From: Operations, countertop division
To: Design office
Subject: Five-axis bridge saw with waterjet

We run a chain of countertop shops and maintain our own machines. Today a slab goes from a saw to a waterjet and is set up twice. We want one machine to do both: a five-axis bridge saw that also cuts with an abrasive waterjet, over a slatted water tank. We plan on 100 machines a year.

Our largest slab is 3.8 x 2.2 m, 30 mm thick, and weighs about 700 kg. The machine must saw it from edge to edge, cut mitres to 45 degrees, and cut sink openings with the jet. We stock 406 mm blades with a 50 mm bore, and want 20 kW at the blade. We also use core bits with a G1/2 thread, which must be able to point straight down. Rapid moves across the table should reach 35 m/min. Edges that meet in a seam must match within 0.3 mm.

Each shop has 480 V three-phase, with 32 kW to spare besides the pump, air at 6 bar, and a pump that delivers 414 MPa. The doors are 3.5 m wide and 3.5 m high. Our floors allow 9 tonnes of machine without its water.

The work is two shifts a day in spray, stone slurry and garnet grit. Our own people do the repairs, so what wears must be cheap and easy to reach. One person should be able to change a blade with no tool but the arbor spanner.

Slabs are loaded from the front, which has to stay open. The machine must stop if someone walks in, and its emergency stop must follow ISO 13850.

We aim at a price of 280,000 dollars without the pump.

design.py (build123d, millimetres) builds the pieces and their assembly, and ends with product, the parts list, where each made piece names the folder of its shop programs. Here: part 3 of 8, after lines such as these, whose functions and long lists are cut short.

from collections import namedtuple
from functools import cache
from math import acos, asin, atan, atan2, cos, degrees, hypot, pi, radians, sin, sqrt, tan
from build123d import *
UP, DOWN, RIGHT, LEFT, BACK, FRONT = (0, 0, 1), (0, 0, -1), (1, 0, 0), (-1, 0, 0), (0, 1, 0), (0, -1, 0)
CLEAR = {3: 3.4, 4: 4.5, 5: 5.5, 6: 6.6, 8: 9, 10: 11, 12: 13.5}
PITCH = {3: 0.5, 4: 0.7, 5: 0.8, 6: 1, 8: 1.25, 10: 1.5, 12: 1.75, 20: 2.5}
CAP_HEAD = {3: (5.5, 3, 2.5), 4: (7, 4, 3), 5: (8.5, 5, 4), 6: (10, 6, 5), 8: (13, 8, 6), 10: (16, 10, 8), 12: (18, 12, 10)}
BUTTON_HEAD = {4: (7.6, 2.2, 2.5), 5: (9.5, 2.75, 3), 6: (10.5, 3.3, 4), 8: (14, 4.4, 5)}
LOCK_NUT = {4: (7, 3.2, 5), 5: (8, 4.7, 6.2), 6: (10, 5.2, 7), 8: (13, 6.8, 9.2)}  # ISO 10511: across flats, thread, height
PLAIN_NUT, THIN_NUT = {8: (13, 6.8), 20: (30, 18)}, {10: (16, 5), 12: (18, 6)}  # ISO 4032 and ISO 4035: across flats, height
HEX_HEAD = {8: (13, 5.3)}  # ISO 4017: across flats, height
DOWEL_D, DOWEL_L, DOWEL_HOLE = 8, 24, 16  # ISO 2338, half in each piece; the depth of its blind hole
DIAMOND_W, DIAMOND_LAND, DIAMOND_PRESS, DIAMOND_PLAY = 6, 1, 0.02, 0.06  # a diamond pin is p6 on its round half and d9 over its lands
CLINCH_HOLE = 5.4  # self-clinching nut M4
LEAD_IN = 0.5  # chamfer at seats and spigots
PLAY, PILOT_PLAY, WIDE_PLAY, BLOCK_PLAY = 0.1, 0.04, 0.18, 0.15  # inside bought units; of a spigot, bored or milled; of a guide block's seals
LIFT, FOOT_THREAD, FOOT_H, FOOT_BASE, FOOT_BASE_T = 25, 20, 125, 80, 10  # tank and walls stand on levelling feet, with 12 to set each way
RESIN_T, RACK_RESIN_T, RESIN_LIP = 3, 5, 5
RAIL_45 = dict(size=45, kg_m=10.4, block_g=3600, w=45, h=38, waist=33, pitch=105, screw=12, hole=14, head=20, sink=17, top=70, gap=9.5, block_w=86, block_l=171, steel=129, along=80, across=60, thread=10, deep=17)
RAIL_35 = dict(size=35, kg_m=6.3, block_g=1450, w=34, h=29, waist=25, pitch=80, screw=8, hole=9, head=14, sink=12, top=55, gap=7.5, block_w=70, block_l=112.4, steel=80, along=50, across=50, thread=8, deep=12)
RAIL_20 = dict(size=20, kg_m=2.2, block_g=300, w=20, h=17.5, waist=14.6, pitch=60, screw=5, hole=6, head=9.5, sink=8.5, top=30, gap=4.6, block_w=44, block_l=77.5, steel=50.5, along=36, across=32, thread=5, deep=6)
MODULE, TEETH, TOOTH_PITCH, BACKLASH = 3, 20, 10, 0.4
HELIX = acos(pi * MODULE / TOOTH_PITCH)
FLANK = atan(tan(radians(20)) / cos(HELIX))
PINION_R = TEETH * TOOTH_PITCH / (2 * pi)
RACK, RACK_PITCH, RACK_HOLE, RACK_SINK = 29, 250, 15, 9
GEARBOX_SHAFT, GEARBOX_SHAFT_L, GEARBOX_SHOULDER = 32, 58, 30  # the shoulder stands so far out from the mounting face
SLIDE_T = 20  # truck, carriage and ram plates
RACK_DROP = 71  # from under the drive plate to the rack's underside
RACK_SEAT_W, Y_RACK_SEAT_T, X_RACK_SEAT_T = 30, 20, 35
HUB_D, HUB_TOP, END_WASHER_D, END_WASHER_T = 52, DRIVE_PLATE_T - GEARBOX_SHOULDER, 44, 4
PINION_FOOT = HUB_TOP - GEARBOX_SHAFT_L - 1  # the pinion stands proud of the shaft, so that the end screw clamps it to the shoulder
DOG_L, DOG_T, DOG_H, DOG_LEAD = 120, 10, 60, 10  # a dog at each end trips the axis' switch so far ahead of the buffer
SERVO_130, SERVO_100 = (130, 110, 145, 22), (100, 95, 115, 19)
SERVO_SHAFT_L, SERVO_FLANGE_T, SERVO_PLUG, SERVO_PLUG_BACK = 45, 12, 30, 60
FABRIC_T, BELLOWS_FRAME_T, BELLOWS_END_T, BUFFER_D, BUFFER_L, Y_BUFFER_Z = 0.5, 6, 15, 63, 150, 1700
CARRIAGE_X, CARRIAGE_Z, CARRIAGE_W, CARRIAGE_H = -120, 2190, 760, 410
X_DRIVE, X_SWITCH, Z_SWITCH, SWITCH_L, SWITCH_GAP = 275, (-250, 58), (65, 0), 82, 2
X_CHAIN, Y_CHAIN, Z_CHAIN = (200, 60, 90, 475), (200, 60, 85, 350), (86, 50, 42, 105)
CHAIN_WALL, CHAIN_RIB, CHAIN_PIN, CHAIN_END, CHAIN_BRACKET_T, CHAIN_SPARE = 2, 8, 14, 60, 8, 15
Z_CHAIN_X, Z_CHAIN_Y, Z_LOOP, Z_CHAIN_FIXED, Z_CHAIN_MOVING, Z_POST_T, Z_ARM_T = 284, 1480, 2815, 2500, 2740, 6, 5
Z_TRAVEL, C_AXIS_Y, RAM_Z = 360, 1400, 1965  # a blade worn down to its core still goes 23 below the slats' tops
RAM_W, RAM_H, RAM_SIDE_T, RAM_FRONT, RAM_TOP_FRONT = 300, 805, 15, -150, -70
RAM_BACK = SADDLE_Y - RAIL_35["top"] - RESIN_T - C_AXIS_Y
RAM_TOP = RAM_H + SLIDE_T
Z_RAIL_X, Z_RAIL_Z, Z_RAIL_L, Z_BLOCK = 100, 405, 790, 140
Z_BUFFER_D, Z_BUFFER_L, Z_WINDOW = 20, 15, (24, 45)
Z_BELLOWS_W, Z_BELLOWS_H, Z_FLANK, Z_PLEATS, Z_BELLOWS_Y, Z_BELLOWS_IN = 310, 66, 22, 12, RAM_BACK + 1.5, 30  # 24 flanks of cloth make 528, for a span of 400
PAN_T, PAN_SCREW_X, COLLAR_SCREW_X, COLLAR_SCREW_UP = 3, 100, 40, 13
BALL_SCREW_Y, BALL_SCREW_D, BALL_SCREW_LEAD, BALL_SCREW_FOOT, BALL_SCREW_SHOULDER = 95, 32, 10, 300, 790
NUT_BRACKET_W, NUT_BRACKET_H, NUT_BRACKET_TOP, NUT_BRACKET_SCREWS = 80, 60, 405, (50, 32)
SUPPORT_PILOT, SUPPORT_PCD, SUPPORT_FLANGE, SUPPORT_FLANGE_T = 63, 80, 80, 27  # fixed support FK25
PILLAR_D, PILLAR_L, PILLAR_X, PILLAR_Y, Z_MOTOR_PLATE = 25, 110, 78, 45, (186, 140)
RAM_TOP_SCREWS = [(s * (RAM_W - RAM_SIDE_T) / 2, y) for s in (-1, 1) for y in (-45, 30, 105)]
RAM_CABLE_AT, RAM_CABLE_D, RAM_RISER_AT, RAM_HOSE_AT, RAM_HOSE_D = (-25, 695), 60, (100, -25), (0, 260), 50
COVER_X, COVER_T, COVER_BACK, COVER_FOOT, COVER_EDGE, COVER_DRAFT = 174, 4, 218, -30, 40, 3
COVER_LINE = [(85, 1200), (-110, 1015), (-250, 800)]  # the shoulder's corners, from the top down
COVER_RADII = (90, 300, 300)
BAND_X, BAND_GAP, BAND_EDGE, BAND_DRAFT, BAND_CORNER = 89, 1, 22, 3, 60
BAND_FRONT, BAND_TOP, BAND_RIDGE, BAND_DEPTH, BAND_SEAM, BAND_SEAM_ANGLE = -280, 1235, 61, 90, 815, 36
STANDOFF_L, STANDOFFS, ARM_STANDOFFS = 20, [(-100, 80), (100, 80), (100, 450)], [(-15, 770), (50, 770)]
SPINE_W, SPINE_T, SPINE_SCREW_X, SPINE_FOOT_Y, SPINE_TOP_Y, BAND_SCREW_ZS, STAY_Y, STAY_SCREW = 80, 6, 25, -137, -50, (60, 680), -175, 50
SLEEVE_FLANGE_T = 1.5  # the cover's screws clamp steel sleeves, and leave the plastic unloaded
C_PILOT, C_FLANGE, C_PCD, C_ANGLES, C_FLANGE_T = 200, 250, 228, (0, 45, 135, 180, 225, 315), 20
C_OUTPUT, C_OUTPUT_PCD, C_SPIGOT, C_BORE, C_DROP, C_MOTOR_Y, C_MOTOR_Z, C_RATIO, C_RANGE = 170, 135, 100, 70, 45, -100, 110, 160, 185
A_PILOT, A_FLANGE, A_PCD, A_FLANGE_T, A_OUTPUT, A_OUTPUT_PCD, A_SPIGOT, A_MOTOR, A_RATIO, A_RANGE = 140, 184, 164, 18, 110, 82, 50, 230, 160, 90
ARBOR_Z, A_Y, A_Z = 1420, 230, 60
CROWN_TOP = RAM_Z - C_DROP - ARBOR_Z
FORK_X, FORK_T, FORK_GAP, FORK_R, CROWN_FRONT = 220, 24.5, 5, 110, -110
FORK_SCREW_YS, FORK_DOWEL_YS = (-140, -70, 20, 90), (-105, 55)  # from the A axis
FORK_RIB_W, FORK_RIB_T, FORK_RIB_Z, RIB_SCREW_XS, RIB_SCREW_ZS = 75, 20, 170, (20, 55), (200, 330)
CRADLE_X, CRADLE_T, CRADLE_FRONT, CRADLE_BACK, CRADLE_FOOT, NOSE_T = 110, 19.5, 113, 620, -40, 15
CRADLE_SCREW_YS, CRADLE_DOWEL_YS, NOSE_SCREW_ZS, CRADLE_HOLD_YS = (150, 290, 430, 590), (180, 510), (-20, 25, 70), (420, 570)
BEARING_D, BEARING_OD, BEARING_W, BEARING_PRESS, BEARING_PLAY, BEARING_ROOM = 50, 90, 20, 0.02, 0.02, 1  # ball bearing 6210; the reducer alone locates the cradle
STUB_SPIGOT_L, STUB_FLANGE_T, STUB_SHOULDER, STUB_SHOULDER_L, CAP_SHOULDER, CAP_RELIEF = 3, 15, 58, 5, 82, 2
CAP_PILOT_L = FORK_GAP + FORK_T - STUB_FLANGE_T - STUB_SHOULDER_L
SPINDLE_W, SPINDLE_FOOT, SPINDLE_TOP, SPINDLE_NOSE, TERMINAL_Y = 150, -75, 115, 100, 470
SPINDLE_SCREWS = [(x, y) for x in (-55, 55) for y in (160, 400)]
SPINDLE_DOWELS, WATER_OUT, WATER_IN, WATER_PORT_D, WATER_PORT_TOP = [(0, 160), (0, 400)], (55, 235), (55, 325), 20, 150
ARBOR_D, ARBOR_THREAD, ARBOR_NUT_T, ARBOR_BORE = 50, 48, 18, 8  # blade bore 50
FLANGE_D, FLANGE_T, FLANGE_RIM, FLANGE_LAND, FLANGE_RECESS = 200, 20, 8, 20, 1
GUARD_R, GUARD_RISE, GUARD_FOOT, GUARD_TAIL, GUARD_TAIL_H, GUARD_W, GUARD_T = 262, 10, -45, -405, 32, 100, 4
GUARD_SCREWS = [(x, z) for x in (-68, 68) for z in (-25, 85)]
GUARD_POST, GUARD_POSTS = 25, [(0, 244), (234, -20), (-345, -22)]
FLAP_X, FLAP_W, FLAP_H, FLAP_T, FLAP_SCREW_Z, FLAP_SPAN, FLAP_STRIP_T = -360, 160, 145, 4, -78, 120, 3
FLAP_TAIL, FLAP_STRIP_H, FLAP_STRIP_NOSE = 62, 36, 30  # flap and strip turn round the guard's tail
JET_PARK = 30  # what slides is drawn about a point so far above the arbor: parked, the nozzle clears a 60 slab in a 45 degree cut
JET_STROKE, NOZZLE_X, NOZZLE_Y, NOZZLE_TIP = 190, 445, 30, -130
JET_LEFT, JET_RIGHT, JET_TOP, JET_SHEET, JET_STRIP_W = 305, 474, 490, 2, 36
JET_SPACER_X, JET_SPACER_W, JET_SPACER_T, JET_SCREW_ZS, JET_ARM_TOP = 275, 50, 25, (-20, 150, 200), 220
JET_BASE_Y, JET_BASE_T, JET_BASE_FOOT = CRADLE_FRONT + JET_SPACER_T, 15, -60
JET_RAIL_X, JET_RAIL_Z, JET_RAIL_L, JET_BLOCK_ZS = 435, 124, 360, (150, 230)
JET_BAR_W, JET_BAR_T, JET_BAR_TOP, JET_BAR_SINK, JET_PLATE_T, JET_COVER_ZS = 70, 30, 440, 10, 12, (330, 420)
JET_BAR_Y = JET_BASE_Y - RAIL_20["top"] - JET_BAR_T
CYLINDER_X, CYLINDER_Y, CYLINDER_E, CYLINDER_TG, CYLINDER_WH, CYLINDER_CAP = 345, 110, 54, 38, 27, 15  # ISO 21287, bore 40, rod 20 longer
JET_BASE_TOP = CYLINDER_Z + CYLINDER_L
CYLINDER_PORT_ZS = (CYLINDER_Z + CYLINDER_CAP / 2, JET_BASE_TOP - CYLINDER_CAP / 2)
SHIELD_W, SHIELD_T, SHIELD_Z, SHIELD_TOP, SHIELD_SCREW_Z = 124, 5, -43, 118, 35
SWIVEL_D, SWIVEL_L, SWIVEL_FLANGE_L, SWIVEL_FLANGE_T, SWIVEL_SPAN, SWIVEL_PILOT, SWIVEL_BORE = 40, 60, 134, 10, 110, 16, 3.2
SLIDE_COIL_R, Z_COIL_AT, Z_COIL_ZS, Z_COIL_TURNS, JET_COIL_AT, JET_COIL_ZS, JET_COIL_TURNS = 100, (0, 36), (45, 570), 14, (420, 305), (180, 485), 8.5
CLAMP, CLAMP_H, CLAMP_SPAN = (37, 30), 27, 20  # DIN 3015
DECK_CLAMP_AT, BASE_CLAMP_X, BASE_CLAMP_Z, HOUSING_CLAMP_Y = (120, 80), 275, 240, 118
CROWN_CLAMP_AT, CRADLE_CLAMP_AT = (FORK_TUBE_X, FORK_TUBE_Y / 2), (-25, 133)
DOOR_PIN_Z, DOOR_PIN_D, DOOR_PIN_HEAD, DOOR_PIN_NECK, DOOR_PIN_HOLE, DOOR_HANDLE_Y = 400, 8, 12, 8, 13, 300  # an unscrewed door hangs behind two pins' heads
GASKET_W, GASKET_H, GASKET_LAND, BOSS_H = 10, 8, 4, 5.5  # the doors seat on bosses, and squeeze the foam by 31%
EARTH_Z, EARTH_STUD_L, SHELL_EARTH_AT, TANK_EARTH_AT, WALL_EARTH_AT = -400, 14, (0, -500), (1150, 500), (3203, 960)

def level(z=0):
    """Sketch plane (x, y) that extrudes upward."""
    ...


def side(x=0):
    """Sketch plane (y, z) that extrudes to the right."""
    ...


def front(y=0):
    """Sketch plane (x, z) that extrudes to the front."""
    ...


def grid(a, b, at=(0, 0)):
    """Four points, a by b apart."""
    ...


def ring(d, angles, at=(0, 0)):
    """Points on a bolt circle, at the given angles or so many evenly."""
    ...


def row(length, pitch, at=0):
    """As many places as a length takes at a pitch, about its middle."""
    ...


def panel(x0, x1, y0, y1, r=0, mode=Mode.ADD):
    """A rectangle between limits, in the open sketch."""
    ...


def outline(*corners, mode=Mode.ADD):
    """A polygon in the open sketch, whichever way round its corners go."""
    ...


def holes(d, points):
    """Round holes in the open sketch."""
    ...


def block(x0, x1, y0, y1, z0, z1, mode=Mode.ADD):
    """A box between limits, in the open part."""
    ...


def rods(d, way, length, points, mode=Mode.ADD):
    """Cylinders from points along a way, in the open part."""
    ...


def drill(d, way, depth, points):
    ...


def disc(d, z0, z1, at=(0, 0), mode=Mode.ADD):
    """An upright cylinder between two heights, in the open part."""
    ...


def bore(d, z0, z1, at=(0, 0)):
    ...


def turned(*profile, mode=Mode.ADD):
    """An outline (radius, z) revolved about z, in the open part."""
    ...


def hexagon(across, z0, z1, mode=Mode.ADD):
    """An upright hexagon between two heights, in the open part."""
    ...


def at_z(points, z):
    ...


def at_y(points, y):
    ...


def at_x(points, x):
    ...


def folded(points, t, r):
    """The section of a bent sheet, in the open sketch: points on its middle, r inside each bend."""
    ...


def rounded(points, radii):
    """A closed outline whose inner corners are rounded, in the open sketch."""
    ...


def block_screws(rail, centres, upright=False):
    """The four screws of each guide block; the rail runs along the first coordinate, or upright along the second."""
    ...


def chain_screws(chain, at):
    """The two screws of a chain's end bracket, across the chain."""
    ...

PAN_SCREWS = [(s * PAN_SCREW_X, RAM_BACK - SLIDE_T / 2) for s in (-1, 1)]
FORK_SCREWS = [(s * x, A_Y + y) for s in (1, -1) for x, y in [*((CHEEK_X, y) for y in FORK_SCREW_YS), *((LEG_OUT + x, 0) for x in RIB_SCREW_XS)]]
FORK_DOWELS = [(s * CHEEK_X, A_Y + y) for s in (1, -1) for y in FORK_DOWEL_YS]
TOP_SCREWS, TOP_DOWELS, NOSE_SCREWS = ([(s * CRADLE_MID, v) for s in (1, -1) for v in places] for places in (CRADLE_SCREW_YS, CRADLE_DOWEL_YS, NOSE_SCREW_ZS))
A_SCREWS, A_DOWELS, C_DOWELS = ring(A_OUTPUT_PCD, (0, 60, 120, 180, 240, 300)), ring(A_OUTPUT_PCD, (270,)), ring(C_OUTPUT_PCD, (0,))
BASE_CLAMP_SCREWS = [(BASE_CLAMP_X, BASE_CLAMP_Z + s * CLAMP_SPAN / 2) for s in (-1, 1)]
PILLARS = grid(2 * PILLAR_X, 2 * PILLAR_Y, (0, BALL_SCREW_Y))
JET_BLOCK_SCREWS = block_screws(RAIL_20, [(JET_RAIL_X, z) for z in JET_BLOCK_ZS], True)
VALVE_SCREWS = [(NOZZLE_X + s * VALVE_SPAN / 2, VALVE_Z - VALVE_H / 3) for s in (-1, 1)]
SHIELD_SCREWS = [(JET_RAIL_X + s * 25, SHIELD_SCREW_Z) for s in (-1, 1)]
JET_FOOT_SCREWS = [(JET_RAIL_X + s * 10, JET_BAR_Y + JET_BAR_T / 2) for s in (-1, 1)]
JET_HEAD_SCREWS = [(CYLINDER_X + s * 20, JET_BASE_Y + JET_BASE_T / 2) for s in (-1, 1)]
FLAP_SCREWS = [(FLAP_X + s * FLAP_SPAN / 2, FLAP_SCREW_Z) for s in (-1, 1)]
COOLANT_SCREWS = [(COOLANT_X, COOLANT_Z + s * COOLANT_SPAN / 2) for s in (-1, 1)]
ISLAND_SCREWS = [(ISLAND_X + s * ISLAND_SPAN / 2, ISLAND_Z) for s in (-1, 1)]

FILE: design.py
# ---------------------------------------------------------------- ram

def make_ram_back():
    """The ends of its slot meet the nut bracket's buffers. The Z switch looks into a window near each end of the stroke, and homes on the upper end."""
    low, seen = NUT_BRACKET_TOP - NUT_BRACKET_H - Z_BUFFER_L, CARRIAGE_Z + Z_SWITCH[1] - RAM_Z
    left, right = (Z_SWITCH[0] + s * Z_WINDOW[0] / 2 for s in (-1, 1))
    with BuildPart() as back:
        with BuildSketch(front()):
            panel(-RAM_W / 2, RAM_W / 2, -SLIDE_T, RAM_H)
            panel(-NUT_BRACKET_W / 2 - 10, NUT_BRACKET_W / 2 + 10, low, NUT_BRACKET_TOP + Z_BUFFER_L + Z_TRAVEL, 10, Mode.SUBTRACT)
            panel(left, right, seen + DOG_LEAD - Z_WINDOW[1], seen + DOG_LEAD, 4, Mode.SUBTRACT)
            panel(0, right, seen + Z_TRAVEL - DOG_LEAD, seen + Z_TRAVEL - DOG_LEAD + Z_WINDOW[1], 4, Mode.SUBTRACT)
            holes(RAIL_35["screw"], [(s * Z_RAIL_X, z) for s in (-1, 1) for z in row(Z_RAIL_L, RAIL_35["pitch"], Z_RAIL_Z)])
        extrude(amount=SLIDE_T)
        drill(5, UP, 12, [(x, y - RAM_BACK, -SLIDE_T) for x, y in PAN_SCREWS])
    return back.part


def make_bellows_pan():
    """Closes the Z bellows from below, against the spray."""
    with BuildPart() as pan:
        with BuildSketch():
            panel(-Z_BELLOWS_W / 2, Z_BELLOWS_W / 2, RAM_BACK - SLIDE_T, Z_BELLOWS_Y + Z_BELLOWS_H, 4)
            holes(CLEAR[5], PAN_SCREWS)
        extrude(amount=-PAN_T)
    return pan.part


def make_ram_side():
    back = RAM_BACK - SLIDE_T
    with BuildPart() as cheek:
        with BuildSketch(side()):
            outline((back, -SLIDE_T), (back, RAM_H), (RAM_TOP_FRONT, RAM_H), (RAM_FRONT, 200), (RAM_FRONT, -SLIDE_T))
            holes(RAM_CABLE_D + 20, [RAM_CABLE_AT])
            holes(RAM_HOSE_D, [RAM_HOSE_AT])
            holes(6, STANDOFFS + ARM_STANDOFFS)
        extrude(amount=RAM_SIDE_T / 2, both=True)
        drill(8, DOWN, 18, [(0, y, RAM_H) for x, y in RAM_TOP_SCREWS if x > 0])
    return cheek.part


def make_ram_foot():
    with BuildPart() as foot:
        with BuildSketch():
            panel(RAM_SIDE_T - RAM_W / 2, RAM_W / 2 - RAM_SIDE_T, RAM_FRONT, RAM_BACK - SLIDE_T)
            holes(C_PILOT, [(0, 0)])
            holes(10, ring(C_PCD, C_ANGLES))
            holes(6, [(s * SPINE_SCREW_X, SPINE_FOOT_Y) for s in (-1, 1)])
        extrude(amount=-SLIDE_T)
        chamfer(foot.faces().sort_by(Axis.Z)[-1].edges().filter_by(GeomType.CIRCLE).sort_by(SortBy.RADIUS)[-1], LEAD_IN)
    return foot.part


def make_ram_top():
    with BuildPart() as top:
        with BuildSketch():
            panel(-RAM_W / 2 - 3, RAM_W / 2 + 3, RAM_TOP_FRONT, RAM_BACK, 5)
            holes(SUPPORT_PILOT, [(0, BALL_SCREW_Y)])
            holes(8, ring(SUPPORT_PCD, 4, (0, BALL_SCREW_Y)))
            holes(10, PILLARS)
            holes(CLEAR[8], RAM_TOP_SCREWS)
            holes(CLEAR[6], [(s * SPINE_SCREW_X, SPINE_TOP_Y) for s in (-1, 1)])
            holes(RAM_HOSE_D, [RAM_RISER_AT])
            holes(SWIVEL_PILOT, [(0, 0)])  # centres the pressure swivel on the C axis
            holes(8, ring(SWIVEL_SPAN, (0, 180)))
        extrude(amount=SLIDE_T)
        chamfer(top.faces().sort_by(Axis.Z)[-1].edges().filter_by(GeomType.CIRCLE).sort_by(SortBy.RADIUS)[-1], LEAD_IN)
    return top.part


def make_motor_pillar():
    with BuildPart() as pillar:
        disc(PILLAR_D, 0, PILLAR_L)
        chamfer(pillar.edges().filter_by(GeomType.CIRCLE), LEAD_IN)
        bore(CLEAR[10], 0, PILLAR_L)
    return pillar.part


def make_z_motor_plate():
    with BuildPart() as plate:
        with BuildSketch():
            RectangleRounded(*Z_MOTOR_PLATE, 10)
            holes(SERVO_130[1], [(0, 0)])
            holes(8, ring(SERVO_130[2], 4))
            holes(CLEAR[10], grid(2 * PILLAR_X, 2 * PILLAR_Y))
        extrude(amount=SLIDE_T)
        drill(6, LEFT, 16, [(Z_MOTOR_PLATE[0] / 2, s * CLAMP_SPAN / 2, SLIDE_T / 2) for s in (-1, 1)])  # for the Z coil's clamp
        chamfer(plate.faces().sort_by(Axis.Z)[-1].edges().filter_by(GeomType.CIRCLE).sort_by(SortBy.RADIUS)[-1], LEAD_IN)
    return plate.part


def make_band_spine():
    t, y = SPINE_T, BAND_FRONT + COVER_T + SPINE_T / 2
    low, high = -SLIDE_T - t / 2, RAM_H - t / 2
    with BuildPart() as spine:
        with BuildSketch(side()):
            folded([(SPINE_FOOT_Y + 15, low), (y, low), (y, high - 65), (RAM_FRONT, high), (SPINE_TOP_Y + 20, high)], t, t)
        extrude(amount=SPINE_W / 2, both=True)
        drill(CLEAR[6], UP, t, [(s * SPINE_SCREW_X, SPINE_FOOT_Y, low - t / 2) for s in (-1, 1)])
        drill(6, UP, t, [(s * SPINE_SCREW_X, SPINE_TOP_Y, high - t / 2) for s in (-1, 1)])
        drill(6, BACK, t, [(s * SPINE_SCREW_X, y - t / 2, z) for s in (-1, 1) for z in BAND_SCREW_ZS])
    return spine.part


SLOPE_OUT, SLOPE_UP = Vector(0, -1, 1).normalized(), Vector(0, 1, 1).normalized()  # the band rises at 45 degrees
STAY_KNEE = Vector(0, STAY_Y, BAND_TOP - BAND_RIDGE + STAY_Y) - SLOPE_OUT * (COVER_T + SPINE_T / 2)
CAP_SCREWS = [STAY_KNEE + SLOPE_UP * STAY_SCREW + SLOPE_OUT * (COVER_T + SPINE_T / 2) + Vector(s * SPINE_SCREW_X, 0, 0) for s in (-1, 1)]


def make_band_stay():
    z, end = RAM_TOP + SPINE_T / 2, STAY_KNEE + SLOPE_UP * 2 * STAY_SCREW
    with BuildPart() as stay:
        with BuildSketch(side()):
            folded([(SPINE_TOP_Y + 20, z), (STAY_KNEE.Y, z), (STAY_KNEE.Y, STAY_KNEE.Z), (end.Y, end.Z)], SPINE_T, SPINE_T)
        extrude(amount=SPINE_W / 2, both=True)
        drill(CLEAR[6], UP, SPINE_T, [(s * SPINE_SCREW_X, SPINE_TOP_Y, RAM_TOP) for s in (-1, 1)])
        drill(6, -SLOPE_OUT, COVER_T + SPINE_T + 1, CAP_SCREWS)
    return stay.part


def make_z_chain_arm():
    t = Z_ARM_T
    x, y = COVER_X + SLEEVE_FLANGE_T + t / 2, Z_CHAIN_Y - Z_CHAIN[3] - Z_CHAIN[1] / 2 - t / 2 - C_AXIS_Y
    low, screw_z = ARM_STANDOFFS[0][1] - 20, Z_CHAIN_MOVING + CHAIN_END / 2 - RAM_Z
    with BuildPart() as arm:
        with BuildSketch(level(low)):
            folded([(x, ARM_STANDOFFS[1][0] + 20), (x, y), (Z_CHAIN_X + Z_CHAIN[0] / 2, y)], t, t)
        extrude(amount=screw_z + CHAIN_END / 2 - low)
        drill(CLEAR[6], RIGHT, t, at_x(ARM_STANDOFFS, x - t / 2))
        drill(CLEAR[6], BACK, t, [(u, y - t / 2, screw_z) for u in chain_screws(Z_CHAIN, Z_CHAIN_X)])
    return arm.part

# ---------------------------------------------------------------- head cover, thermoformed

@cache
def shell_body(inset=0, under=0):
    """The right shell as a solid, drawn on past its trimmed edges; inset gives its inside, the forming tool."""
    rim, far = BAND_X + BAND_GAP, 150
    (_, top), *_, (nose, _) = COVER_LINE
    with BuildPart() as body:
        with BuildSketch(side(rim - under)):
            rounded([(COVER_BACK + far, top), *COVER_LINE, (nose, COVER_FOOT - far)], COVER_RADII)
            outline((COVER_BACK + far, top), (nose, COVER_FOOT - far), (COVER_BACK + far, COVER_FOOT - far))
            fillet(body_corners(COVER_BACK + far, COVER_FOOT - far), 2 * COVER_EDGE)
            if inset or under:
                offset(amount=under * tan(radians(COVER_DRAFT)) - inset)
        extrude(amount=COVER_X - rim - inset + under, taper=COVER_DRAFT)
        fillet(body.faces().sort_by(Axis.X)[-1].edges(), COVER_EDGE - inset)
    return body.part


def body_corners(y, z):
    """The open sketch's corners that lie on the line y, or on the line z."""
    return [v for v in vertices() if abs(v.X - y) < 0.01 or abs(v.Y - z) < 0.01]


def make_right_shell(cable_at=RAM_CABLE_AT, cable_d=RAM_CABLE_D):
    with BuildPart() as shell:
        add(shell_body())
        add(shell_body(COVER_T, 2), mode=Mode.SUBTRACT)
        block(0, COVER_X + 1, 2 * BAND_FRONT, COVER_BACK, COVER_FOOT, 2 * BAND_TOP, Mode.INTERSECT)
        drill(CLEAR[8], LEFT, COVER_T, [(COVER_X, *p) for p in STANDOFFS + ARM_STANDOFFS])
        drill(cable_d, LEFT, COVER_T, [(COVER_X, *cable_at)])
    return shell.part


def make_left_shell():
    with BuildPart() as shell:
        add(mirror(make_right_shell(RAM_HOSE_AT, RAM_HOSE_D), about=Plane.YZ, mode=Mode.PRIVATE))
    return shell.part


def band_body(line, radii, inset, under):
    """A length of the band as a solid on its rim, z = 0: line is its crown (y, z), between drafted skirts."""
    high, slope = max(z for _, z in line), tan(radians(BAND_DRAFT))
    with BuildPart() as body:
        with BuildSketch(side()):
            rounded(line, radii)
            if inset:
                offset(amount=-inset, kind=Kind.INTERSECTION)
        extrude(amount=2 * BAND_X, both=True)
        with BuildSketch(front()):
            low, wide = -2 * BAND_EDGE, BAND_X - inset
            outline(*((s * (wide - z * slope), z) for s, z in ((-1, low), (1, low), (1, high + 1), (-1, high + 1))))
        extrude(amount=2 * BAND_TOP, both=True, mode=Mode.INTERSECT)
        skirts = body.faces().filter_by(lambda f: abs(f.normal_at().X) > 0.99)
        fillet([e for f in skirts for e in f.edges() if e.center().Z > low + 1], BAND_EDGE - inset)
        split(bisect_by=level(-under), keep=Keep.TOP)
    return body.part


# Each length of the band is drawn on its own rim, as it is formed
BAND_PLANE = Plane((0, BAND_FRONT + BAND_DEPTH, 0), x_dir=RIGHT, z_dir=FRONT)
CAP_PLANE = Plane((0, BAND_FRONT, BAND_SEAM + BAND_GAP), x_dir=RIGHT, z_dir=(0, -sin(radians(BAND_SEAM_ANGLE)), cos(radians(BAND_SEAM_ANGLE))))


def on_plane(plane, points):
    return [tuple(plane.to_local_coords(Vector(0, y, z)))[1:] for y, z in points]


@cache
def front_band_body(inset=0, under=0):
    deep = BAND_DEPTH + 3 * BAND_EDGE
    line = [(BAND_FRONT + deep, COVER_FOOT - 260), (BAND_FRONT, COVER_FOOT - 140), (BAND_FRONT, BAND_SEAM), (BAND_FRONT + deep, BAND_SEAM + deep * tan(radians(BAND_SEAM_ANGLE)))]
    return band_body(on_plane(BAND_PLANE, line), (BAND_CORNER, BAND_EDGE + 3), inset, under)


@cache
def cap_band_body(inset=0, under=0):
    line = [(BAND_FRONT, BAND_SEAM - 100), (BAND_FRONT, BAND_TOP - BAND_RIDGE + BAND_FRONT), (BAND_RIDGE, BAND_TOP), (COVER_BACK + 230, BAND_TOP)]
    return band_body(on_plane(CAP_PLANE, line), (BAND_CORNER, BAND_CORNER), inset, under)


def make_front_band():
    with BuildPart() as band:
        add(front_band_body())
        add(front_band_body(COVER_T, 2), mode=Mode.SUBTRACT)
        block(-COVER_X, COVER_X, COVER_FOOT, BAND_TOP, 0, BAND_TOP, Mode.INTERSECT)
        drill(CLEAR[8], DOWN, COVER_T, [(s * SPINE_SCREW_X, z, BAND_DEPTH) for s in (-1, 1) for z in BAND_SCREW_ZS])
    return band.part


def make_cap_band():
    end = on_plane(CAP_PLANE, [(COVER_BACK, BAND_TOP)])[0][0]
    inward = CAP_PLANE.to_local_coords(CAP_PLANE.origin - SLOPE_OUT)
    with BuildPart() as band:
        add(cap_band_body())
        add(cap_band_body(COVER_T, 2), mode=Mode.SUBTRACT)
        block(-COVER_X, COVER_X, -BAND_TOP, end, 0, BAND_TOP, Mode.INTERSECT)
        drill(CLEAR[8], inward, COVER_T + 2, [CAP_PLANE.to_local_coords(p + SLOPE_OUT) for p in CAP_SCREWS])
    return band.part


# ---------------------------------------------------------------- fork and cradle

def make_fork_crown():
    with BuildPart() as crown:
        with BuildSketch():
            back = A_Y + FORK_R + 12
            outline((-FORK_X, back), (FORK_X, back), (FORK_X, 40), (C_OUTPUT / 2, CROWN_FRONT), (-C_OUTPUT / 2, CROWN_FRONT), (-FORK_X, 40))
            fillet(vertices(), 15)
            holes(C_SPIGOT, [(0, 0)])
            holes(CLEAR[10], ring(C_OUTPUT_PCD, 8) + FORK_SCREWS)
            holes(DOWEL_D, FORK_DOWELS)
        extrude(amount=-FORK_T)
        drill(DOWEL_D, DOWN, DOWEL_HOLE, at_z(C_DOWELS, 0))
        drill(6, UP, 16, at_z(ring(CLAMP_SPAN, (0, 180), CROWN_CLAMP_AT), -FORK_T))  # for the clamp of the tube between the two swivels
        chamfer(crown.faces().sort_by(Axis.Z)[-1].edges().filter_by(GeomType.CIRCLE).sort_by(SortBy.RADIUS)[-1], LEAD_IN)
    return crown.part


def make_fork_cheek():
    """Its origin is the A axis."""
    top = CROWN_TOP - FORK_T - A_Z
    with BuildPart() as cheek:
        with BuildSketch(side()):
            Circle(FORK_R)
            outline((-FORK_R, 0), (FORK_R, 0), (FORK_R, top), (-FORK_R - 50, top), (-FORK_R, top - 140))
            holes(A_PILOT, [(0, 0)])
            holes(8, ring(A_PCD, 6))
            holes(10, [(0, z - A_Z) for z in RIB_SCREW_ZS])
        extrude(amount=FORK_T / 2, both=True)
        drill(10, DOWN, 24, [(0, y, top) for y in FORK_SCREW_YS])
        drill(DOWEL_D, DOWN, DOWEL_HOLE, [(0, y, top) for y in FORK_DOWEL_YS])
    return cheek.part


def make_fork_rib():
    """Its origin is the cheek's outside, at the arbor's height."""
    top = CROWN_TOP - FORK_T
    with BuildPart() as rib:
        with BuildSketch(level(FORK_RIB_Z)):
            panel(0, FORK_RIB_W, -FORK_RIB_T / 2, FORK_RIB_T / 2)
        extrude(amount=top - FORK_RIB_Z)
        drill(CLEAR[10], RIGHT, FORK_RIB_W, [(0, 0, z) for z in RIB_SCREW_ZS])
        drill(10, DOWN, 24, [(x, 0, top) for x in RIB_SCREW_XS])
    return rib.part


def make_cradle_side():
    """Its origin is the A axis."""
    nose, tail, top = CRADLE_FRONT - A_Y, CRADLE_BACK - A_Y, SPINDLE_TOP - A_Z
    with BuildPart() as cheek:
        with BuildSketch(side()):
            outline((nose, CRADLE_FOOT - A_Z), (FORK_R, CRADLE_FOOT - A_Z), (tail, -20), (tail, top), (nose, top))
            holes(A_SPIGOT, [(0, 0)])
            holes(CLEAR[10], A_SCREWS + [(y - A_Y, 0) for y in CRADLE_HOLD_YS])  # the last two hold it on the mill
        extrude(amount=CRADLE_T / 2, both=True)
        drill(DOWEL_D, LEFT, DOWEL_HOLE, at_x(A_DOWELS, CRADLE_T / 2))
        drill(10, DOWN, 24, [(0, y - A_Y, top) for y in CRADLE_SCREW_YS])
        drill(DOWEL_D, DOWN, DOWEL_HOLE, [(0, y - A_Y, top) for y in CRADLE_DOWEL_YS])
        drill(8, BACK, 18, [(0, nose, z - A_Z) for z in NOSE_SCREW_ZS])
    return cheek.part


def make_cradle_top():
    with BuildPart() as top:
        with BuildSketch():
            panel(-CRADLE_X, CRADLE_X, CRADLE_FRONT + 1, CRADLE_BACK)
            panel(-54, 54, TERMINAL_Y - 30, CRADLE_BACK + 20, 10, Mode.SUBTRACT)  # for the terminal box
            holes(CLEAR[12], SPINDLE_SCREWS)
            holes(CLEAR[10], TOP_SCREWS)
            holes(DOWEL_D, SPINDLE_DOWELS + TOP_DOWELS)
            holes(WATER_PORT_D + 8, [WATER_IN, WATER_OUT])
            holes(6, ring(CLAMP_SPAN, (90, 270), CRADLE_CLAMP_AT))  # for the clamp of the tube from the A swivel
        extrude(amount=CRADLE_T)
    return top.part


def make_cradle_nose():
    """Carries the guard, and reaches past the right leg to carry the jet slide."""
    top, out = SPINDLE_TOP + CRADLE_T, JET_SPACER_X + JET_SPACER_W / 2
    with BuildPart() as nose:
        with BuildSketch(front(NOSE_T)):
            outline((-CRADLE_X, SPINDLE_FOOT), (CRADLE_X, SPINDLE_FOOT), (CRADLE_X + 35, CRADLE_FOOT), (out, CRADLE_FOOT), (out, JET_ARM_TOP), (out - JET_SPACER_W, JET_ARM_TOP), (CRADLE_X, top), (-CRADLE_X, top))
            holes(SPINDLE_NOSE + 4, [(0, 0)])
            holes(8, GUARD_SCREWS + [(JET_SPACER_X, z) for z in JET_SCREW_ZS])
            holes(5, COOLANT_SCREWS)
            holes(CLEAR[8], NOSE_SCREWS)
        extrude(amount=NOSE_T)
    return nose.part


def make_stub_axle():
    """Its origin is the face that lies on the cradle; z points outward."""
    seat = STUB_FLANGE_T + STUB_SHOULDER_L
    with BuildPart() as stub:
        disc(A_OUTPUT, 0, STUB_FLANGE_T)
        disc(A_SPIGOT - PILOT_PLAY, -STUB_SPIGOT_L, 0)
        disc(STUB_SHOULDER, STUB_FLANGE_T, seat)
        disc(BEARING_D + BEARING_PRESS, seat, seat + BEARING_W)  # m6
        ends = stub.edges().filter_by(GeomType.CIRCLE).sort_by(Axis.Z)
        chamfer([ends[0], ends[-1]], LEAD_IN)
        drill(10, UP, STUB_FLANGE_T, at_z(A_SCREWS, 0))
    return stub.part


def make_bearing_cap():
    """Its origin is the face that lies on the fork; z points outward."""
    seat, deep = -CAP_PILOT_L, BEARING_W + BEARING_ROOM
    with BuildPart() as cap:
        disc(A_FLANGE, 0, A_FLANGE_T)
        disc(A_PILOT - WIDE_PLAY, seat, 0)
        bore(BEARING_OD + BEARING_PLAY, seat, seat + deep)  # H7: the outer ring floats
        bore(CAP_SHOULDER, seat, seat + deep + CAP_RELIEF)
        chamfer(cap.edges().filter_by(GeomType.CIRCLE).group_by(Axis.Z)[0], LEAD_IN)
        drill(CLEAR[8], UP, A_FLANGE_T, [(x, y, 0) for x, y in ring(A_PCD, 6)])
        bore(SWIVEL_PILOT, 0, A_FLANGE_T)  # centres the pressure swivel on the A axis
        drill(8, DOWN, 14, at_z(ring(SWIVEL_SPAN, (90, 270)), A_FLANGE_T))
    return cap.part


def make_blade_flange():
    """Bears on the blade with its rim only; its origin is that face."""
    with BuildPart() as flange:
        with BuildSketch(front()):
            land = FLANGE_D / 2 - FLANGE_LAND
            outline((ARBOR_D / 2, FLANGE_RECESS), (land, FLANGE_RECESS), (land, 0), (FLANGE_D / 2, 0), (FLANGE_D / 2, FLANGE_RIM), (ARBOR_D, FLANGE_T), (ARBOR_D / 2, FLANGE_T))
        revolve(axis=Axis.Z)
        chamfer(flange.edges().filter_by(GeomType.CIRCLE).group_by(SortBy.RADIUS)[0], LEAD_IN)
    return flange.part


def guard_line(inset):
    """Tail, slope and front of the guard; the third point is the corner that the arc round the blade fills."""
    r, tail = GUARD_R - inset, Vector(GUARD_TAIL + inset, GUARD_FOOT + GUARD_TAIL_H - inset / 2)
    to_centre = Vector(0, GUARD_RISE) - tail
    slope = atan2(to_centre.Y, to_centre.X) + asin(r / to_centre.length)
    return [(tail.X, GUARD_FOOT), (tail.X, tail.Y), (r, tail.Y + (r - tail.X) * tan(slope)), (r, GUARD_FOOT)]


def make_guard_back():
    with BuildPart() as back:
        with BuildSketch(front()):
            rounded(guard_line(0), (10, GUARD_R))
            panel(FLAP_X - FLAP_W / 2, FLAP_X + FLAP_W / 2 + 30, FLAP_SCREW_Z - 22, GUARD_FOOT + 8, 6)
            with Locations((0, -SPINDLE_NOSE / 2)):
                SlotCenterToCenter(SPINDLE_NOSE, SPINDLE_NOSE + 4, rotation=90, mode=Mode.SUBTRACT)
            holes(CLEAR[8], GUARD_SCREWS)
            holes(CAP_HEAD[8][0] + 2, NOSE_SCREWS)
            holes(CLEAR[6], FLAP_SCREWS)
        extrude(amount=GUARD_T)
    return back.part


def make_guard_band():
    with BuildPart() as band:
        with BuildSketch(front()):
            folded(guard_line(GUARD_T / 2), GUARD_T, (6, GUARD_R - GUARD_T))
        extrude(amount=GUARD_W - 2 * GUARD_T)
    return band.part


def make_guard_post():
    length = GUARD_W - 2 * GUARD_T
    with BuildPart() as post:
        with BuildSketch(front()):
            Circle(GUARD_POST / 2)
        extrude(amount=length)
        drill(8, BACK, 20, [(0, -length, 0)])
    return post.part


def make_guard_face():
    with BuildPart() as face:
        with BuildSketch(front()) as notch:
            rounded([(-FLANGE_D / 2 - 15, GUARD_FOOT - 20), (0, 180), (FLANGE_D / 2 + 15, GUARD_FOOT - 20)], (65,))
        with BuildSketch(front()) as plate:
            rounded(guard_line(0), (10, GUARD_R))
            add(notch.sketch_local, mode=Mode.SUBTRACT)
            holes(CLEAR[8], GUARD_POSTS)
        extrude(plate.sketch, amount=GUARD_T)
    return face.part


def make_splash_flap():
    t = FLAP_T
    with BuildPart() as flap:
        with BuildSketch(level(22)):
            folded([(FLAP_W / 2, -t / 2), ((t - FLAP_W) / 2, -t / 2), ((t - FLAP_W) / 2, -FLAP_TAIL)], t, t + FLAP_STRIP_T)
        extrude(amount=-FLAP_H)
        drill(CLEAR[6], FRONT, t, at_y(ring(FLAP_SPAN, (0, 180)), 0))
    return flap.part


def make_flap_strip():
    t, half, nose = FLAP_STRIP_T, FLAP_STRIP_H / 2, FLAP_W / 2 + FLAP_STRIP_NOSE
    tail = FLAP_T + (t - FLAP_W) / 2
    with BuildPart() as strip:
        with BuildSketch():
            folded([(nose, -t / 2), (tail, -t / 2), (tail, FLAP_T - FLAP_TAIL)], t, FLAP_T)
        extrude(amount=half, both=True)
        with BuildSketch(front()):
            outline((nose - FLAP_STRIP_NOSE, -half), (nose, -half), (nose, FLAP_STRIP_NOSE - half))
        extrude(amount=t, mode=Mode.SUBTRACT)
        drill(CLEAR[6], FRONT, t, at_y(ring(FLAP_SPAN, (0, 180)), 0))
    return strip.part


# ---------------------------------------------------------------- jet slide, about the head's origin

def make_jet_spacer():
    with BuildPart() as spacer:
        with BuildSketch(level(CRADLE_FOOT)):
            panel(-JET_SPACER_W / 2, JET_SPACER_W / 2, 0, JET_SPACER_T)
        extrude(amount=JET_ARM_TOP - CRADLE_FOOT)
        drill(CLEAR[8], BACK, JET_SPACER_T, [(0, 0, z) for z in JET_SCREW_ZS])
    return spacer.part


def make_jet_base():
    with BuildPart() as base:
        with BuildSketch(front(JET_BASE_T)):
            panel(JET_SPACER_X - JET_SPACER_W / 2, JET_RIGHT - 6, JET_BASE_FOOT, JET_BASE_TOP)
            holes(CLEAR[8], [(JET_SPACER_X, z) for z in JET_SCREW_ZS])
            holes(RAIL_20["screw"], [(JET_RAIL_X, z) for z in row(JET_RAIL_L, RAIL_20["pitch"], JET_RAIL_Z)])
            holes(20, [(CYLINDER_X, CYLINDER_PORT_ZS[0])])  # air lines
            panel(CYLINDER_X - 11, CYLINDER_X + 11, CYLINDER_PORT_ZS[1] - 10, JET_BASE_TOP + 10, 5, Mode.SUBTRACT)
            holes(6, BASE_CLAMP_SCREWS)
            holes(5, ISLAND_SCREWS)
        extrude(amount=JET_BASE_T)
        drill(6, DOWN, 16, [(x, JET_BASE_T / 2, JET_BASE_TOP) for x, _ in JET_HEAD_SCREWS])
    return base.part


def make_cylinder_plate():
    with BuildPart() as plate:
        with BuildSketch():
            panel(-33, 33, -CYLINDER_E / 2 - 3, JET_BASE_Y + JET_BASE_T + 3 - CYLINDER_Y, 4)
            holes(CLEAR[6], grid(CYLINDER_TG, CYLINDER_TG) + [(x - CYLINDER_X, y - CYLINDER_Y) for x, y in JET_HEAD_SCREWS])
        extrude(amount=JET_PLATE_T)
    return plate.part


def make_jet_bar():
    with BuildPart() as bar:
        with BuildSketch(level(JET_PLATE_T)):
            panel(-JET_BAR_W / 2, JET_BAR_W / 2, 0, JET_BAR_T)
        extrude(amount=JET_BAR_TOP - JET_PLATE_T)
        seats = [(x - JET_RAIL_X, 0, z) for x, z in JET_BLOCK_SCREWS]
        drill(CLEAR[5], BACK, JET_BAR_T, seats)
        drill(10, BACK, JET_BAR_SINK, seats)
        drill(6, BACK, 18, [(x - JET_RAIL_X, 0, z) for x, z in VALVE_SCREWS + SHIELD_SCREWS])
        drill(5, BACK, 14, [(0, 0, z) for z in JET_COVER_ZS])
        drill(6, UP, 16, [(x - JET_RAIL_X, JET_BAR_T / 2, JET_PLATE_T) for x, _ in JET_FOOT_SCREWS])
    return bar.part


def make_jet_foot():
    """Joins the piston rod to the slide; its origin is the rod's axis."""
    near, right = JET_BAR_Y + 1 - CYLINDER_Y, JET_RAIL_X + JET_BAR_W / 2 - CYLINDER_X
    with BuildPart() as foot:
        with BuildSketch():
            outline((-22, near), (right, near), (right, near + JET_BAR_T - 1), (50, near + JET_BAR_T - 1), (22, 20), (-22, 20))
            holes(CLEAR[10], [(0, 0)])
            holes(CLEAR[6], [(x - CYLINDER_X, y - CYLINDER_Y) for x, y in JET_FOOT_SCREWS])
        extrude(amount=JET_PLATE_T)
    return foot.part


def make_jet_housing():
    t, deep = JET_SHEET, JET_BASE_Y - 4 - JET_BAR_Y
    left, right = JET_LEFT + t / 2 - JET_RAIL_X, JET_RIGHT + t / 2 - JET_RAIL_X
    with BuildPart() as housing:
        with BuildSketch():
            folded([(left, deep), (left, -t / 2), (right, -t / 2), (right, deep)], t, 3)
        extrude(amount=JET_TOP - t)
        drill(CLEAR[6], FRONT, t, [(x - JET_RAIL_X, 0, z) for x, z in VALVE_SCREWS + SHIELD_SCREWS])
        drill(CLEAR[5], FRONT, t, [(0, 0, z) for z in JET_COVER_ZS])
        drill(CLEAR[6], RIGHT, t, [(right - t / 2, HOUSING_CLAMP_Y - JET_BAR_Y, JET_COIL_ZS[1] - JET_PARK + s * CLAMP_SPAN / 2) for s in (-1, 1)])
    return housing.part


def make_jet_cap():
    with BuildPart() as cap:
        with BuildSketch():
            panel(JET_LEFT - JET_RAIL_X, JET_RIGHT + JET_SHEET - JET_RAIL_X, -JET_SHEET, JET_BASE_Y - 4 - JET_BAR_Y, 4)
        extrude(amount=JET_SHEET)
    return cap.part


def make_housing_strip():
    """Laps the housing's left edge, where the blade's spray meets it."""
    left = JET_LEFT + 5 - JET_RAIL_X
    with BuildPart() as strip:
        with BuildSketch(front(-JET_SHEET)):
            panel(left, left + JET_STRIP_W, 5, JET_TOP - 25, 8)
        extrude(amount=JET_SHEET)
    return strip.part


def make_splash_shield():
    """Its origin is on the jet's axis."""
    t, half = SHIELD_T, SHIELD_W / 2
    y = JET_BAR_Y - JET_SHEET - t / 2 - NOZZLE_Y
    with BuildPart() as shield:
        with BuildSketch(side()):
            folded([(y, SHIELD_TOP), (y, SHIELD_Z), (-half - 1, SHIELD_Z)], t, 6)
        extrude(amount=half, both=True)
        with BuildSketch():
            Circle(half)
            panel(-half, half, 0, half)
            holes(30, [(0, 0)])
        extrude(amount=2 * SHIELD_TOP, both=True, mode=Mode.INTERSECT)
        drill(CLEAR[6], BACK, t, [(x - NOZZLE_X, y - t / 2, z) for x, z in VALVE_SCREWS + SHIELD_SCREWS])
    return shield.part


# ---------------------------------------------------------------- bought parts

STEEL, STAINLESS, HARD_STAINLESS, ALUMINIUM = "mild steel S235", "stainless steel 304", "stainless steel 420", "aluminium 5052-H32"
WHITE, GREY, BLACK, RED, BLUE = "white paint", "#8c8c8c paint", "black paint", "#f34037 paint", "#334369 paint"
THREADS = []  # of the unit that is being drawn


def thread(male, d, way, length, points, pitch=None):
    THREADS.extend({"male": male, "d": d, "pitch": pitch or PITCH[d], "from": list(p), "to": list(Vector(p) + Vector(way) * length)} for p in points)


def tap(d, way, depth, points, pitch=None):
    """Tapped holes of a bought unit, in the open part."""
    drill(d, way, depth, points)
    thread(False, d, way, depth, points, pitch)


def stud(d, way, length, points, pitch=None):
    """Threaded ends of a bought unit, in the open part."""
    rods(d, way, length, points)
    thread(True, d, way, length, points, pitch)


def sold(builder, bought, material=None, finish=None, grams=None):
    """The finished part, with its line of the parts list."""
    part = builder.part
    part.listed = {key: value for key, value in dict(bought=bought, material=material, finish=finish, grams=grams, threads=THREADS[:]).items() if value}
    THREADS.clear()
    return part


def shaft(steps, way=UP, at=(0, 0, 0), room=False):
    """Steps (diameter, from, to) along a way, in the open part; or the room that they run in."""
    play = PLAY if room else 0
    for d, start, end in steps:
        rods(d + play, way, end - start + 2 * play, [Vector(at) + Vector(way) * (start - play)], Mode.SUBTRACT if room else Mode.ADD)


def key(d, z0, z1):
    """A key 6 x 6 to DIN 6885 on an upright shaft, in the open part."""
    block(0, d / 2 + 2.5, -2.98, 2.98, z0, z1)


def keyed_bore(d, z0, z1):
    bore(d, z0, z1)
    block(0, d / 2 + 2.8, -3, 3, z0, z1, Mode.SUBTRACT)


def shank(d, length):
    tip = min(0.6, 0.12 * d)
    return (0, -length), (d / 2 - tip, -length), (d / 2, tip - length), (d / 2, 0)


@cache
def make_cap_screw(d, length):
    head, high, socket = CAP_HEAD[d]
    with BuildPart() as screw:
        turned(*shank(d, length), (head / 2, 0), (head / 2, 0.9 * high), (0.45 * head, high), (0, high))
        hexagon(socket, 0.45 * high, high, Mode.SUBTRACT)
    return sold(screw, f"ISO4762 M{d}x{length}")


@cache
def make_button_screw(d, length):
    head, high, socket = BUTTON_HEAD[d]
    with BuildPart() as screw:
        turned(*shank(d, length), (head / 2, 0), (head / 2, 0.15 * high), (0.45 * head, 0.4 * high), (0.2 * head, high), (0, high))
        hexagon(socket, 0.4 * high, high, Mode.SUBTRACT)
    return sold(screw, f"ISO7380 M{d}x{length}")


def make_set_screw():
    with BuildPart() as screw:
        turned(*shank(8, 10), (0, 0))
        hexagon(4, -3.9, 0, Mode.SUBTRACT)
    return sold(screw, "ISO4026 M8x10")


def nut_body(d, across, high, edge):
    """A hexagon nut with chamfered corners, in the open part."""
    r = across / 2
    hexagon(across, 0, high)
    turned((d / 2, 0), (r, 0), (1.16 * r, edge), (1.16 * r, high - edge), (r, high), (d / 2, high), mode=Mode.INTERSECT)


def make_hex_screw(d, length):
    """Threaded up to its head, so that a lock nut runs its whole length."""
    across, high = HEX_HEAD[d]
    with BuildPart() as screw:
        nut_body(0, across, high, 0.15 * high)
        turned(*shank(d, length), (0, 0))
    return sold(screw, f"ISO4017 M{d}x{length}")


def make_thin_nut(d, pitch):
    across, high = THIN_NUT[d]
    with BuildPart() as nut:
        nut_body(d, across, high, 0.2 * high)
    return sold(nut, f"ISO4035 M{d}x{pitch}")


def make_plain_nut(d):
    across, high = PLAIN_NUT[d]
    with BuildPart() as nut:
        nut_body(d, across, high, 0.11 * high)
    return sold(nut, f"ISO4032 M{d}")


def make_dowel():
    r, tip = DOWEL_D / 2, DOWEL_D / 10
    with BuildPart() as pin:
        turned((0, 0), (r - tip, 0), (r, tip), (r, DOWEL_L - tip), (r - tip, DOWEL_L), (0, DOWEL_L))
    return sold(pin, f"ISO2338 {DOWEL_D}x{DOWEL_L}")


def make_diamond_pin():
    """Its round half is pressed in; the other bears on two lands, and leaves room along x."""
    r, tip, half, shank, lands = DOWEL_D / 2, DOWEL_D / 10, DOWEL_L / 2, (DOWEL_D + DIAMOND_PRESS) / 2, (DOWEL_D - DIAMOND_PLAY) / 2
    with BuildPart() as pin:
        turned((0, 0), (r - tip, 0), (shank, tip), (shank, half), (lands, half), (lands, DOWEL_L - tip), (r - tip, DOWEL_L), (0, DOWEL_L))
        with BuildSketch(level(half)):
            Circle(DOWEL_D)
            outline(*((s * x, s * y) for s in (1, -1) for x, y in ((DIAMOND_LAND / 2, -r), (DIAMOND_W / 2, 0), (DIAMOND_LAND / 2, r))), mode=Mode.SUBTRACT)
        extrude(amount=half, mode=Mode.SUBTRACT)
    return sold(pin, f"diamond dowel pin {DOWEL_D} p6 x {DOWEL_L}, hardened and ground", HARD_STAINLESS, "steel", 8)


@cache
def make_lock_nut(d):
    across, high, top = LOCK_NUT[d]
    r, edge = across / 2, 0.12 * high
    with BuildPart() as nut:
        hexagon(across, 0, top)
        turned((d / 2, 0), (r, 0), (1.16 * r, edge), (1.16 * r, high - edge), (r, high), (0.94 * r, high), (0.8 * r, top), (d / 2, top), mode=Mode.INTERSECT)
    return sold(nut, f"ISO10511 M{d}")


def make_clinch_nut():
    with BuildPart() as nut:
        turned((2, -0.9), (CLINCH_HOLE / 2, -0.9), (CLINCH_HOLE / 2, 0), (3.95, 0), (3.95, 2), (2, 2))
    return sold(nut, "CLINCH M4")


def make_weld_boss():
    with BuildPart() as boss:
        disc(14, 0, BOSS_H)
        tap(5, UP, BOSS_H, [(0, 0, 0)])
    return sold(boss, f"round weld nut M5, 14 x {BOSS_H}", STEEL, WHITE, 6)


def make_door_pin():
    with BuildPart() as pin:
        shaft([(14, 0, BOSS_H), (DOOR_PIN_D, BOSS_H, BOSS_H + DOOR_PIN_NECK), (DOOR_PIN_HEAD, BOSS_H + DOOR_PIN_NECK, BOSS_H + DOOR_PIN_NECK + 3)])
    return sold(pin, f"weld-on keyhole stud {DOOR_PIN_D}, head {DOOR_PIN_HEAD}", STEEL, WHITE, 12)


def make_levelling_foot():
    with BuildPart() as foot:
        with BuildSketch():
            Circle(FOOT_BASE / 2)
            panel(0, FOOT_BASE, -22, 22, 20)
            holes(14, [(FOOT_BASE - 20, 0)])  # floor anchor M12
        extrude(amount=FOOT_BASE_T)
        stud(FOOT_THREAD, UP, FOOT_H - FOOT_BASE_T, [(0, 0, FOOT_BASE_T)])
        hexagon(13, FOOT_H, FOOT_H + 12)
    return sold(foot, f"levelling foot M{FOOT_THREAD} x {FOOT_H}, swivelling bolt-down steel base {FOOT_BASE}, 40 kN", STEEL, "zinc steel", 790)


def make_earth_stud(material):
    with BuildPart() as post:
        shaft([(14, 0, 1.5), (6, 0, EARTH_STUD_L), (12, 1.5, 4)])
        hexagon(10, 4, 9)
    return sold(post, f"weld-on earth stud M6 with flange, {material}, with ring lug, toothed washer and nut", material, "zinc steel", 8)


def make_sleeve():
    """Its origin is the cover's outside."""
    with BuildPart() as sleeve:
        turned((3.2, -COVER_T), (4.25, -COVER_T), (4.25, 0), (8, 0), (8, SLEEVE_FLANGE_T), (3.2, SLEEVE_FLANGE_T))
    return sold(sleeve, f"flanged compression sleeve for M6, {COVER_T} long", STAINLESS, "stainless steel", 3)


def make_washer():
    with BuildPart() as washer:
        turned((5.25, 0), (10, 0), (10, 2), (5.25, 2))
    return sold(washer, "ISO7089 M10")


def make_end_washer():
    with BuildPart() as washer:
        disc(END_WASHER_D, 0, END_WASHER_T)
        bore(CLEAR[12], 0, END_WASHER_T)
    return sold(washer, f"extra-large washer M12, {END_WASHER_D} x {END_WASHER_T}, ISO 7094", STEEL, "zinc steel", 43)


def make_standoff():
    with BuildPart() as standoff:
        hexagon(13, 0, STANDOFF_L)
        stud(6, DOWN, 10, [(0, 0, 0)])
        tap(6, DOWN, 12, [(0, 0, STANDOFF_L)])
    return sold(standoff, f"male-female hexagon standoff M6 x {STANDOFF_L} + 10, 13 across", STEEL, "zinc steel", 22)


def make_star_knob():
    with BuildPart() as knob:
        disc(18, 0, 12)
        with BuildSketch(level(12)):
            Circle(20)
            holes(12, ring(44, 7))
        extrude(amount=13)
        stud(8, DOWN, 16, [(0, 0, 0)])
    return sold(knob, "star knob 40, M8x16 stud, DIN 6336", "PA6", "black plastic", 30)


def make_buffer():
    with BuildPart() as buffer:
        turned((0, 0), (BUFFER_D / 2, 0), (BUFFER_D / 2, BUFFER_L - 20), (BUFFER_D / 2 - 10, BUFFER_L), (0, BUFFER_L))
        stud(10, DOWN, 14, [(0, 0, 0)])
    return sold(buffer, f"crane buffer {BUFFER_D} x {BUFFER_L}, 300 N/mm, M10 stud", "rubber", "black rubber", 520)


def make_z_buffer():
    with BuildPart() as buffer:
        disc(Z_BUFFER_D, 0, Z_BUFFER_L)
        stud(6, DOWN, 10, [(0, 0, 0)])
    return sold(buffer, f"rubber stop {Z_BUFFER_D} x {Z_BUFFER_L}, M6 stud", "rubber", "black rubber", 12)


def rail_steel(rail):
    """The jet's small guide works in the spray."""
    return HARD_STAINLESS if rail is RAIL_20 else "bearing steel 100Cr6"


def rail_section(rail, play=0):
    w, waist, h = rail["w"] / 2 + play, rail["waist"] / 2 + play, rail["h"]
    half = [(w, 0), (w, 0.3 * h), (waist, 0.42 * h + play), (waist, 0.58 * h - play), (w, 0.72 * h - play), (w, 0.88 * h + play), (waist + 2, h + play)]
    outline(*half, *((-y, z) for y, z in half[::-1]))


def make_rail(rail, length):
    """Lies along x, on its seat."""
    with BuildPart() as bar:
        with BuildSketch(side()):
            rail_section(rail)
        extrude(amount=length / 2, both=True)
        tops = [(x, 0, rail["h"]) for x in row(length, rail["pitch"])]
        drill(rail["hole"], DOWN, rail["h"], tops)
        drill(rail["head"], DOWN, rail["sink"], tops)
    return sold(bar, f"profile rail {rail['size']}, {length} long", rail_steel(rail), "steel", round(rail["kg_m"] * length))

def make_guide_block(rail):
    """Its origin is the rail's seat."""
    half, top = rail["block_w"] / 2, rail["top"]
    with BuildPart() as runner:
        block(-rail["steel"] / 2, rail["steel"] / 2, -half, half, rail["gap"], top)
        block(-rail["block_l"] / 2, rail["block_l"] / 2, 1 - half, half - 1, rail["gap"], top - 2)
        with BuildSketch(side()):
            rail_section(rail, BLOCK_PLAY)
        extrude(amount=rail["block_l"], both=True, mode=Mode.SUBTRACT)
        tap(rail["thread"], DOWN, rail["deep"], at_z(block_screws(rail, [(0, 0)]), top))
    return sold(runner, f"ball guide block {rail['size']} with double seals and scrapers", rail_steel(rail), "steel", rail["block_g"])


def cast_resin(builder, what):
    return sold(builder, f"steel-filled epoxy chocking resin, poured {what}", "resin", "dark grey plastic", round(builder.part.volume * 0.002))


def make_rail_resin(rail, length):
    """Lies under a rail, whose origin it has; its lip is the rail's reference edge."""
    half = rail["w"] / 2
    with BuildPart() as bed:
        with BuildSketch(side()):
            outline((half + 1, -RESIN_T), (half + 1, 0), (-half, 0), (-half, RESIN_LIP), (-half - RESIN_LIP, RESIN_LIP), (-half - RESIN_LIP, -RESIN_T))
        extrude(amount=length / 2, both=True)
        drill(rail["hole"], DOWN, RESIN_T, [(x, 0, 0) for x in row(length, rail["pitch"])])
    return cast_resin(bed, f"under a rail {rail['size']} x {length}")


def make_rack_resin(length):
    """Lies under a rack, whose origin it has."""
    with BuildPart() as bed:
        with BuildSketch():
            panel(0, RACK_SEAT_W - 1, -length / 2, length / 2)
            holes(CLEAR[8], [(RACK_HOLE, y) for y in row(length, RACK_PITCH)])
        extrude(amount=-RACK_RESIN_T)
    return cast_resin(bed, f"under a rack of {length}")


def make_block_resin():
    """Fills the gap between a Y block and the truck, once the bridge is levelled."""
    with BuildPart() as pad:
        with BuildSketch(level(RAIL_45["top"])):
            Rectangle(RAIL_45["steel"], RAIL_45["block_w"])
            holes(CLEAR[10], block_screws(RAIL_45, [(0, 0)]))
        extrude(amount=RESIN_T)
    return cast_resin(pad, "over a guide block")


RACK_SET = f"helical rack set, module {MODULE}, pinion {TEETH} teeth, hardened and ground"


def make_rack(length):
    """Lies along y on its seat; x = 0 is the pitch line."""
    root, lean = 1.25 * MODULE, RACK / 2 * tan(HELIX)
    gap = [(x, s * (TOOTH_PITCH / 4 - x * tan(FLANK))) for x, s in ((-MODULE, -1), (root, -1), (root, 1), (-MODULE, 1))]
    teeth = [(x, y + at) for at in range(TOOTH_PITCH - length // 2, length // 2, TOOTH_PITCH) for x, y in gap]
    corners = [(RACK - MODULE, -length / 2), (-MODULE, -length / 2), *teeth, (-MODULE, length / 2), (RACK - MODULE, length / 2)]
    with BuildPart() as rack:
        with BuildSketch():
            outline(*((x, y - lean) for x, y in corners))
        extrude(amount=RACK / cos(HELIX), dir=(0, sin(HELIX), cos(HELIX)))
        tops = [(RACK_HOLE, y, RACK) for y in row(length, RACK_PITCH)]
        drill(CLEAR[8], DOWN, RACK, tops)
        drill(14, DOWN, RACK_SINK, tops)
    return sold(rack, RACK_SET, "steel C45", "blackened steel", round(5.6 * length))


def make_pinion():
    """Its origin is that of its drive plate; x points to the rack."""
    base, root, tip = PINION_R * cos(FLANK), PINION_R - 1.25 * MODULE, PINION_R + MODULE
    twist = RACK * tan(HELIX) / PINION_R

    def flank(r, tooth, s):
        pressure = acos(min(1, base / r))
        half = (TOOTH_PITCH / 2 - BACKLASH) / (2 * PINION_R) + tan(FLANK) - FLANK - tan(pressure) + pressure
        angle = 2 * pi * tooth / TEETH + s * half + twist * ((PINION_FOOT + RACK_DROP) / RACK - 0.5)
        return r * cos(angle), r * sin(angle), PINION_FOOT

    edges = []
    for k in range(TEETH):
        edges += [Edge.make_three_point_arc(*(flank(r, k, s) for r in (base, PINION_R, tip))) for s in (-1, 1)]
        edges += [Edge.make_line(flank(root, k, s), flank(base, k, s)) for s in (-1, 1)]
        edges += [Edge.make_line(flank(tip, k, -1), flank(tip, k, 1)), Edge.make_line(flank(root, k, 1), flank(root, k + 1, -1))]
    with BuildPart() as pinion:
        add(Solid.extrude_linear_with_rotation(Face(Wire(edges)), (0, 0, PINION_FOOT), (0, 0, RACK), degrees(twist)))
        disc(HUB_D, PINION_FOOT + RACK, HUB_TOP)
        bore(GEARBOX_SHAFT, PINION_FOOT, HUB_TOP)
        block(0, GEARBOX_SHAFT / 2 + 3.3, -5, 5, PINION_FOOT, HUB_TOP, Mode.SUBTRACT)  # keyway, DIN 6885
    return sold(pinion, RACK_SET, "case-hardening steel 16MnCr5", "steel", 830)


def motor_flange(servo, z0, z1, at=(0, 0)):
    """A servo's square with its corners turned off, in the open part."""
    with BuildSketch(level(z0), mode=Mode.PRIVATE) as square:
        with Locations(at):
            Rectangle(servo[0], servo[0])
            Circle(servo[2] / 2 + 8.5, mode=Mode.INTERSECT)
    extrude(square.sketch, amount=z1 - z0)


def motor_seat(servo, z, at=(0, 0)):
    """The recess and tapped holes for a servo on a face that looks up, in the open part."""
    bore(servo[1], z - 5, z, at)
    tap(8, DOWN, 16, at_z(ring(servo[2], 4, at), z))


def rotor_steps(servo, length):
    return [(servo[3], -SERVO_SHAFT_L, length - 20), (56, 30, length - 70)]
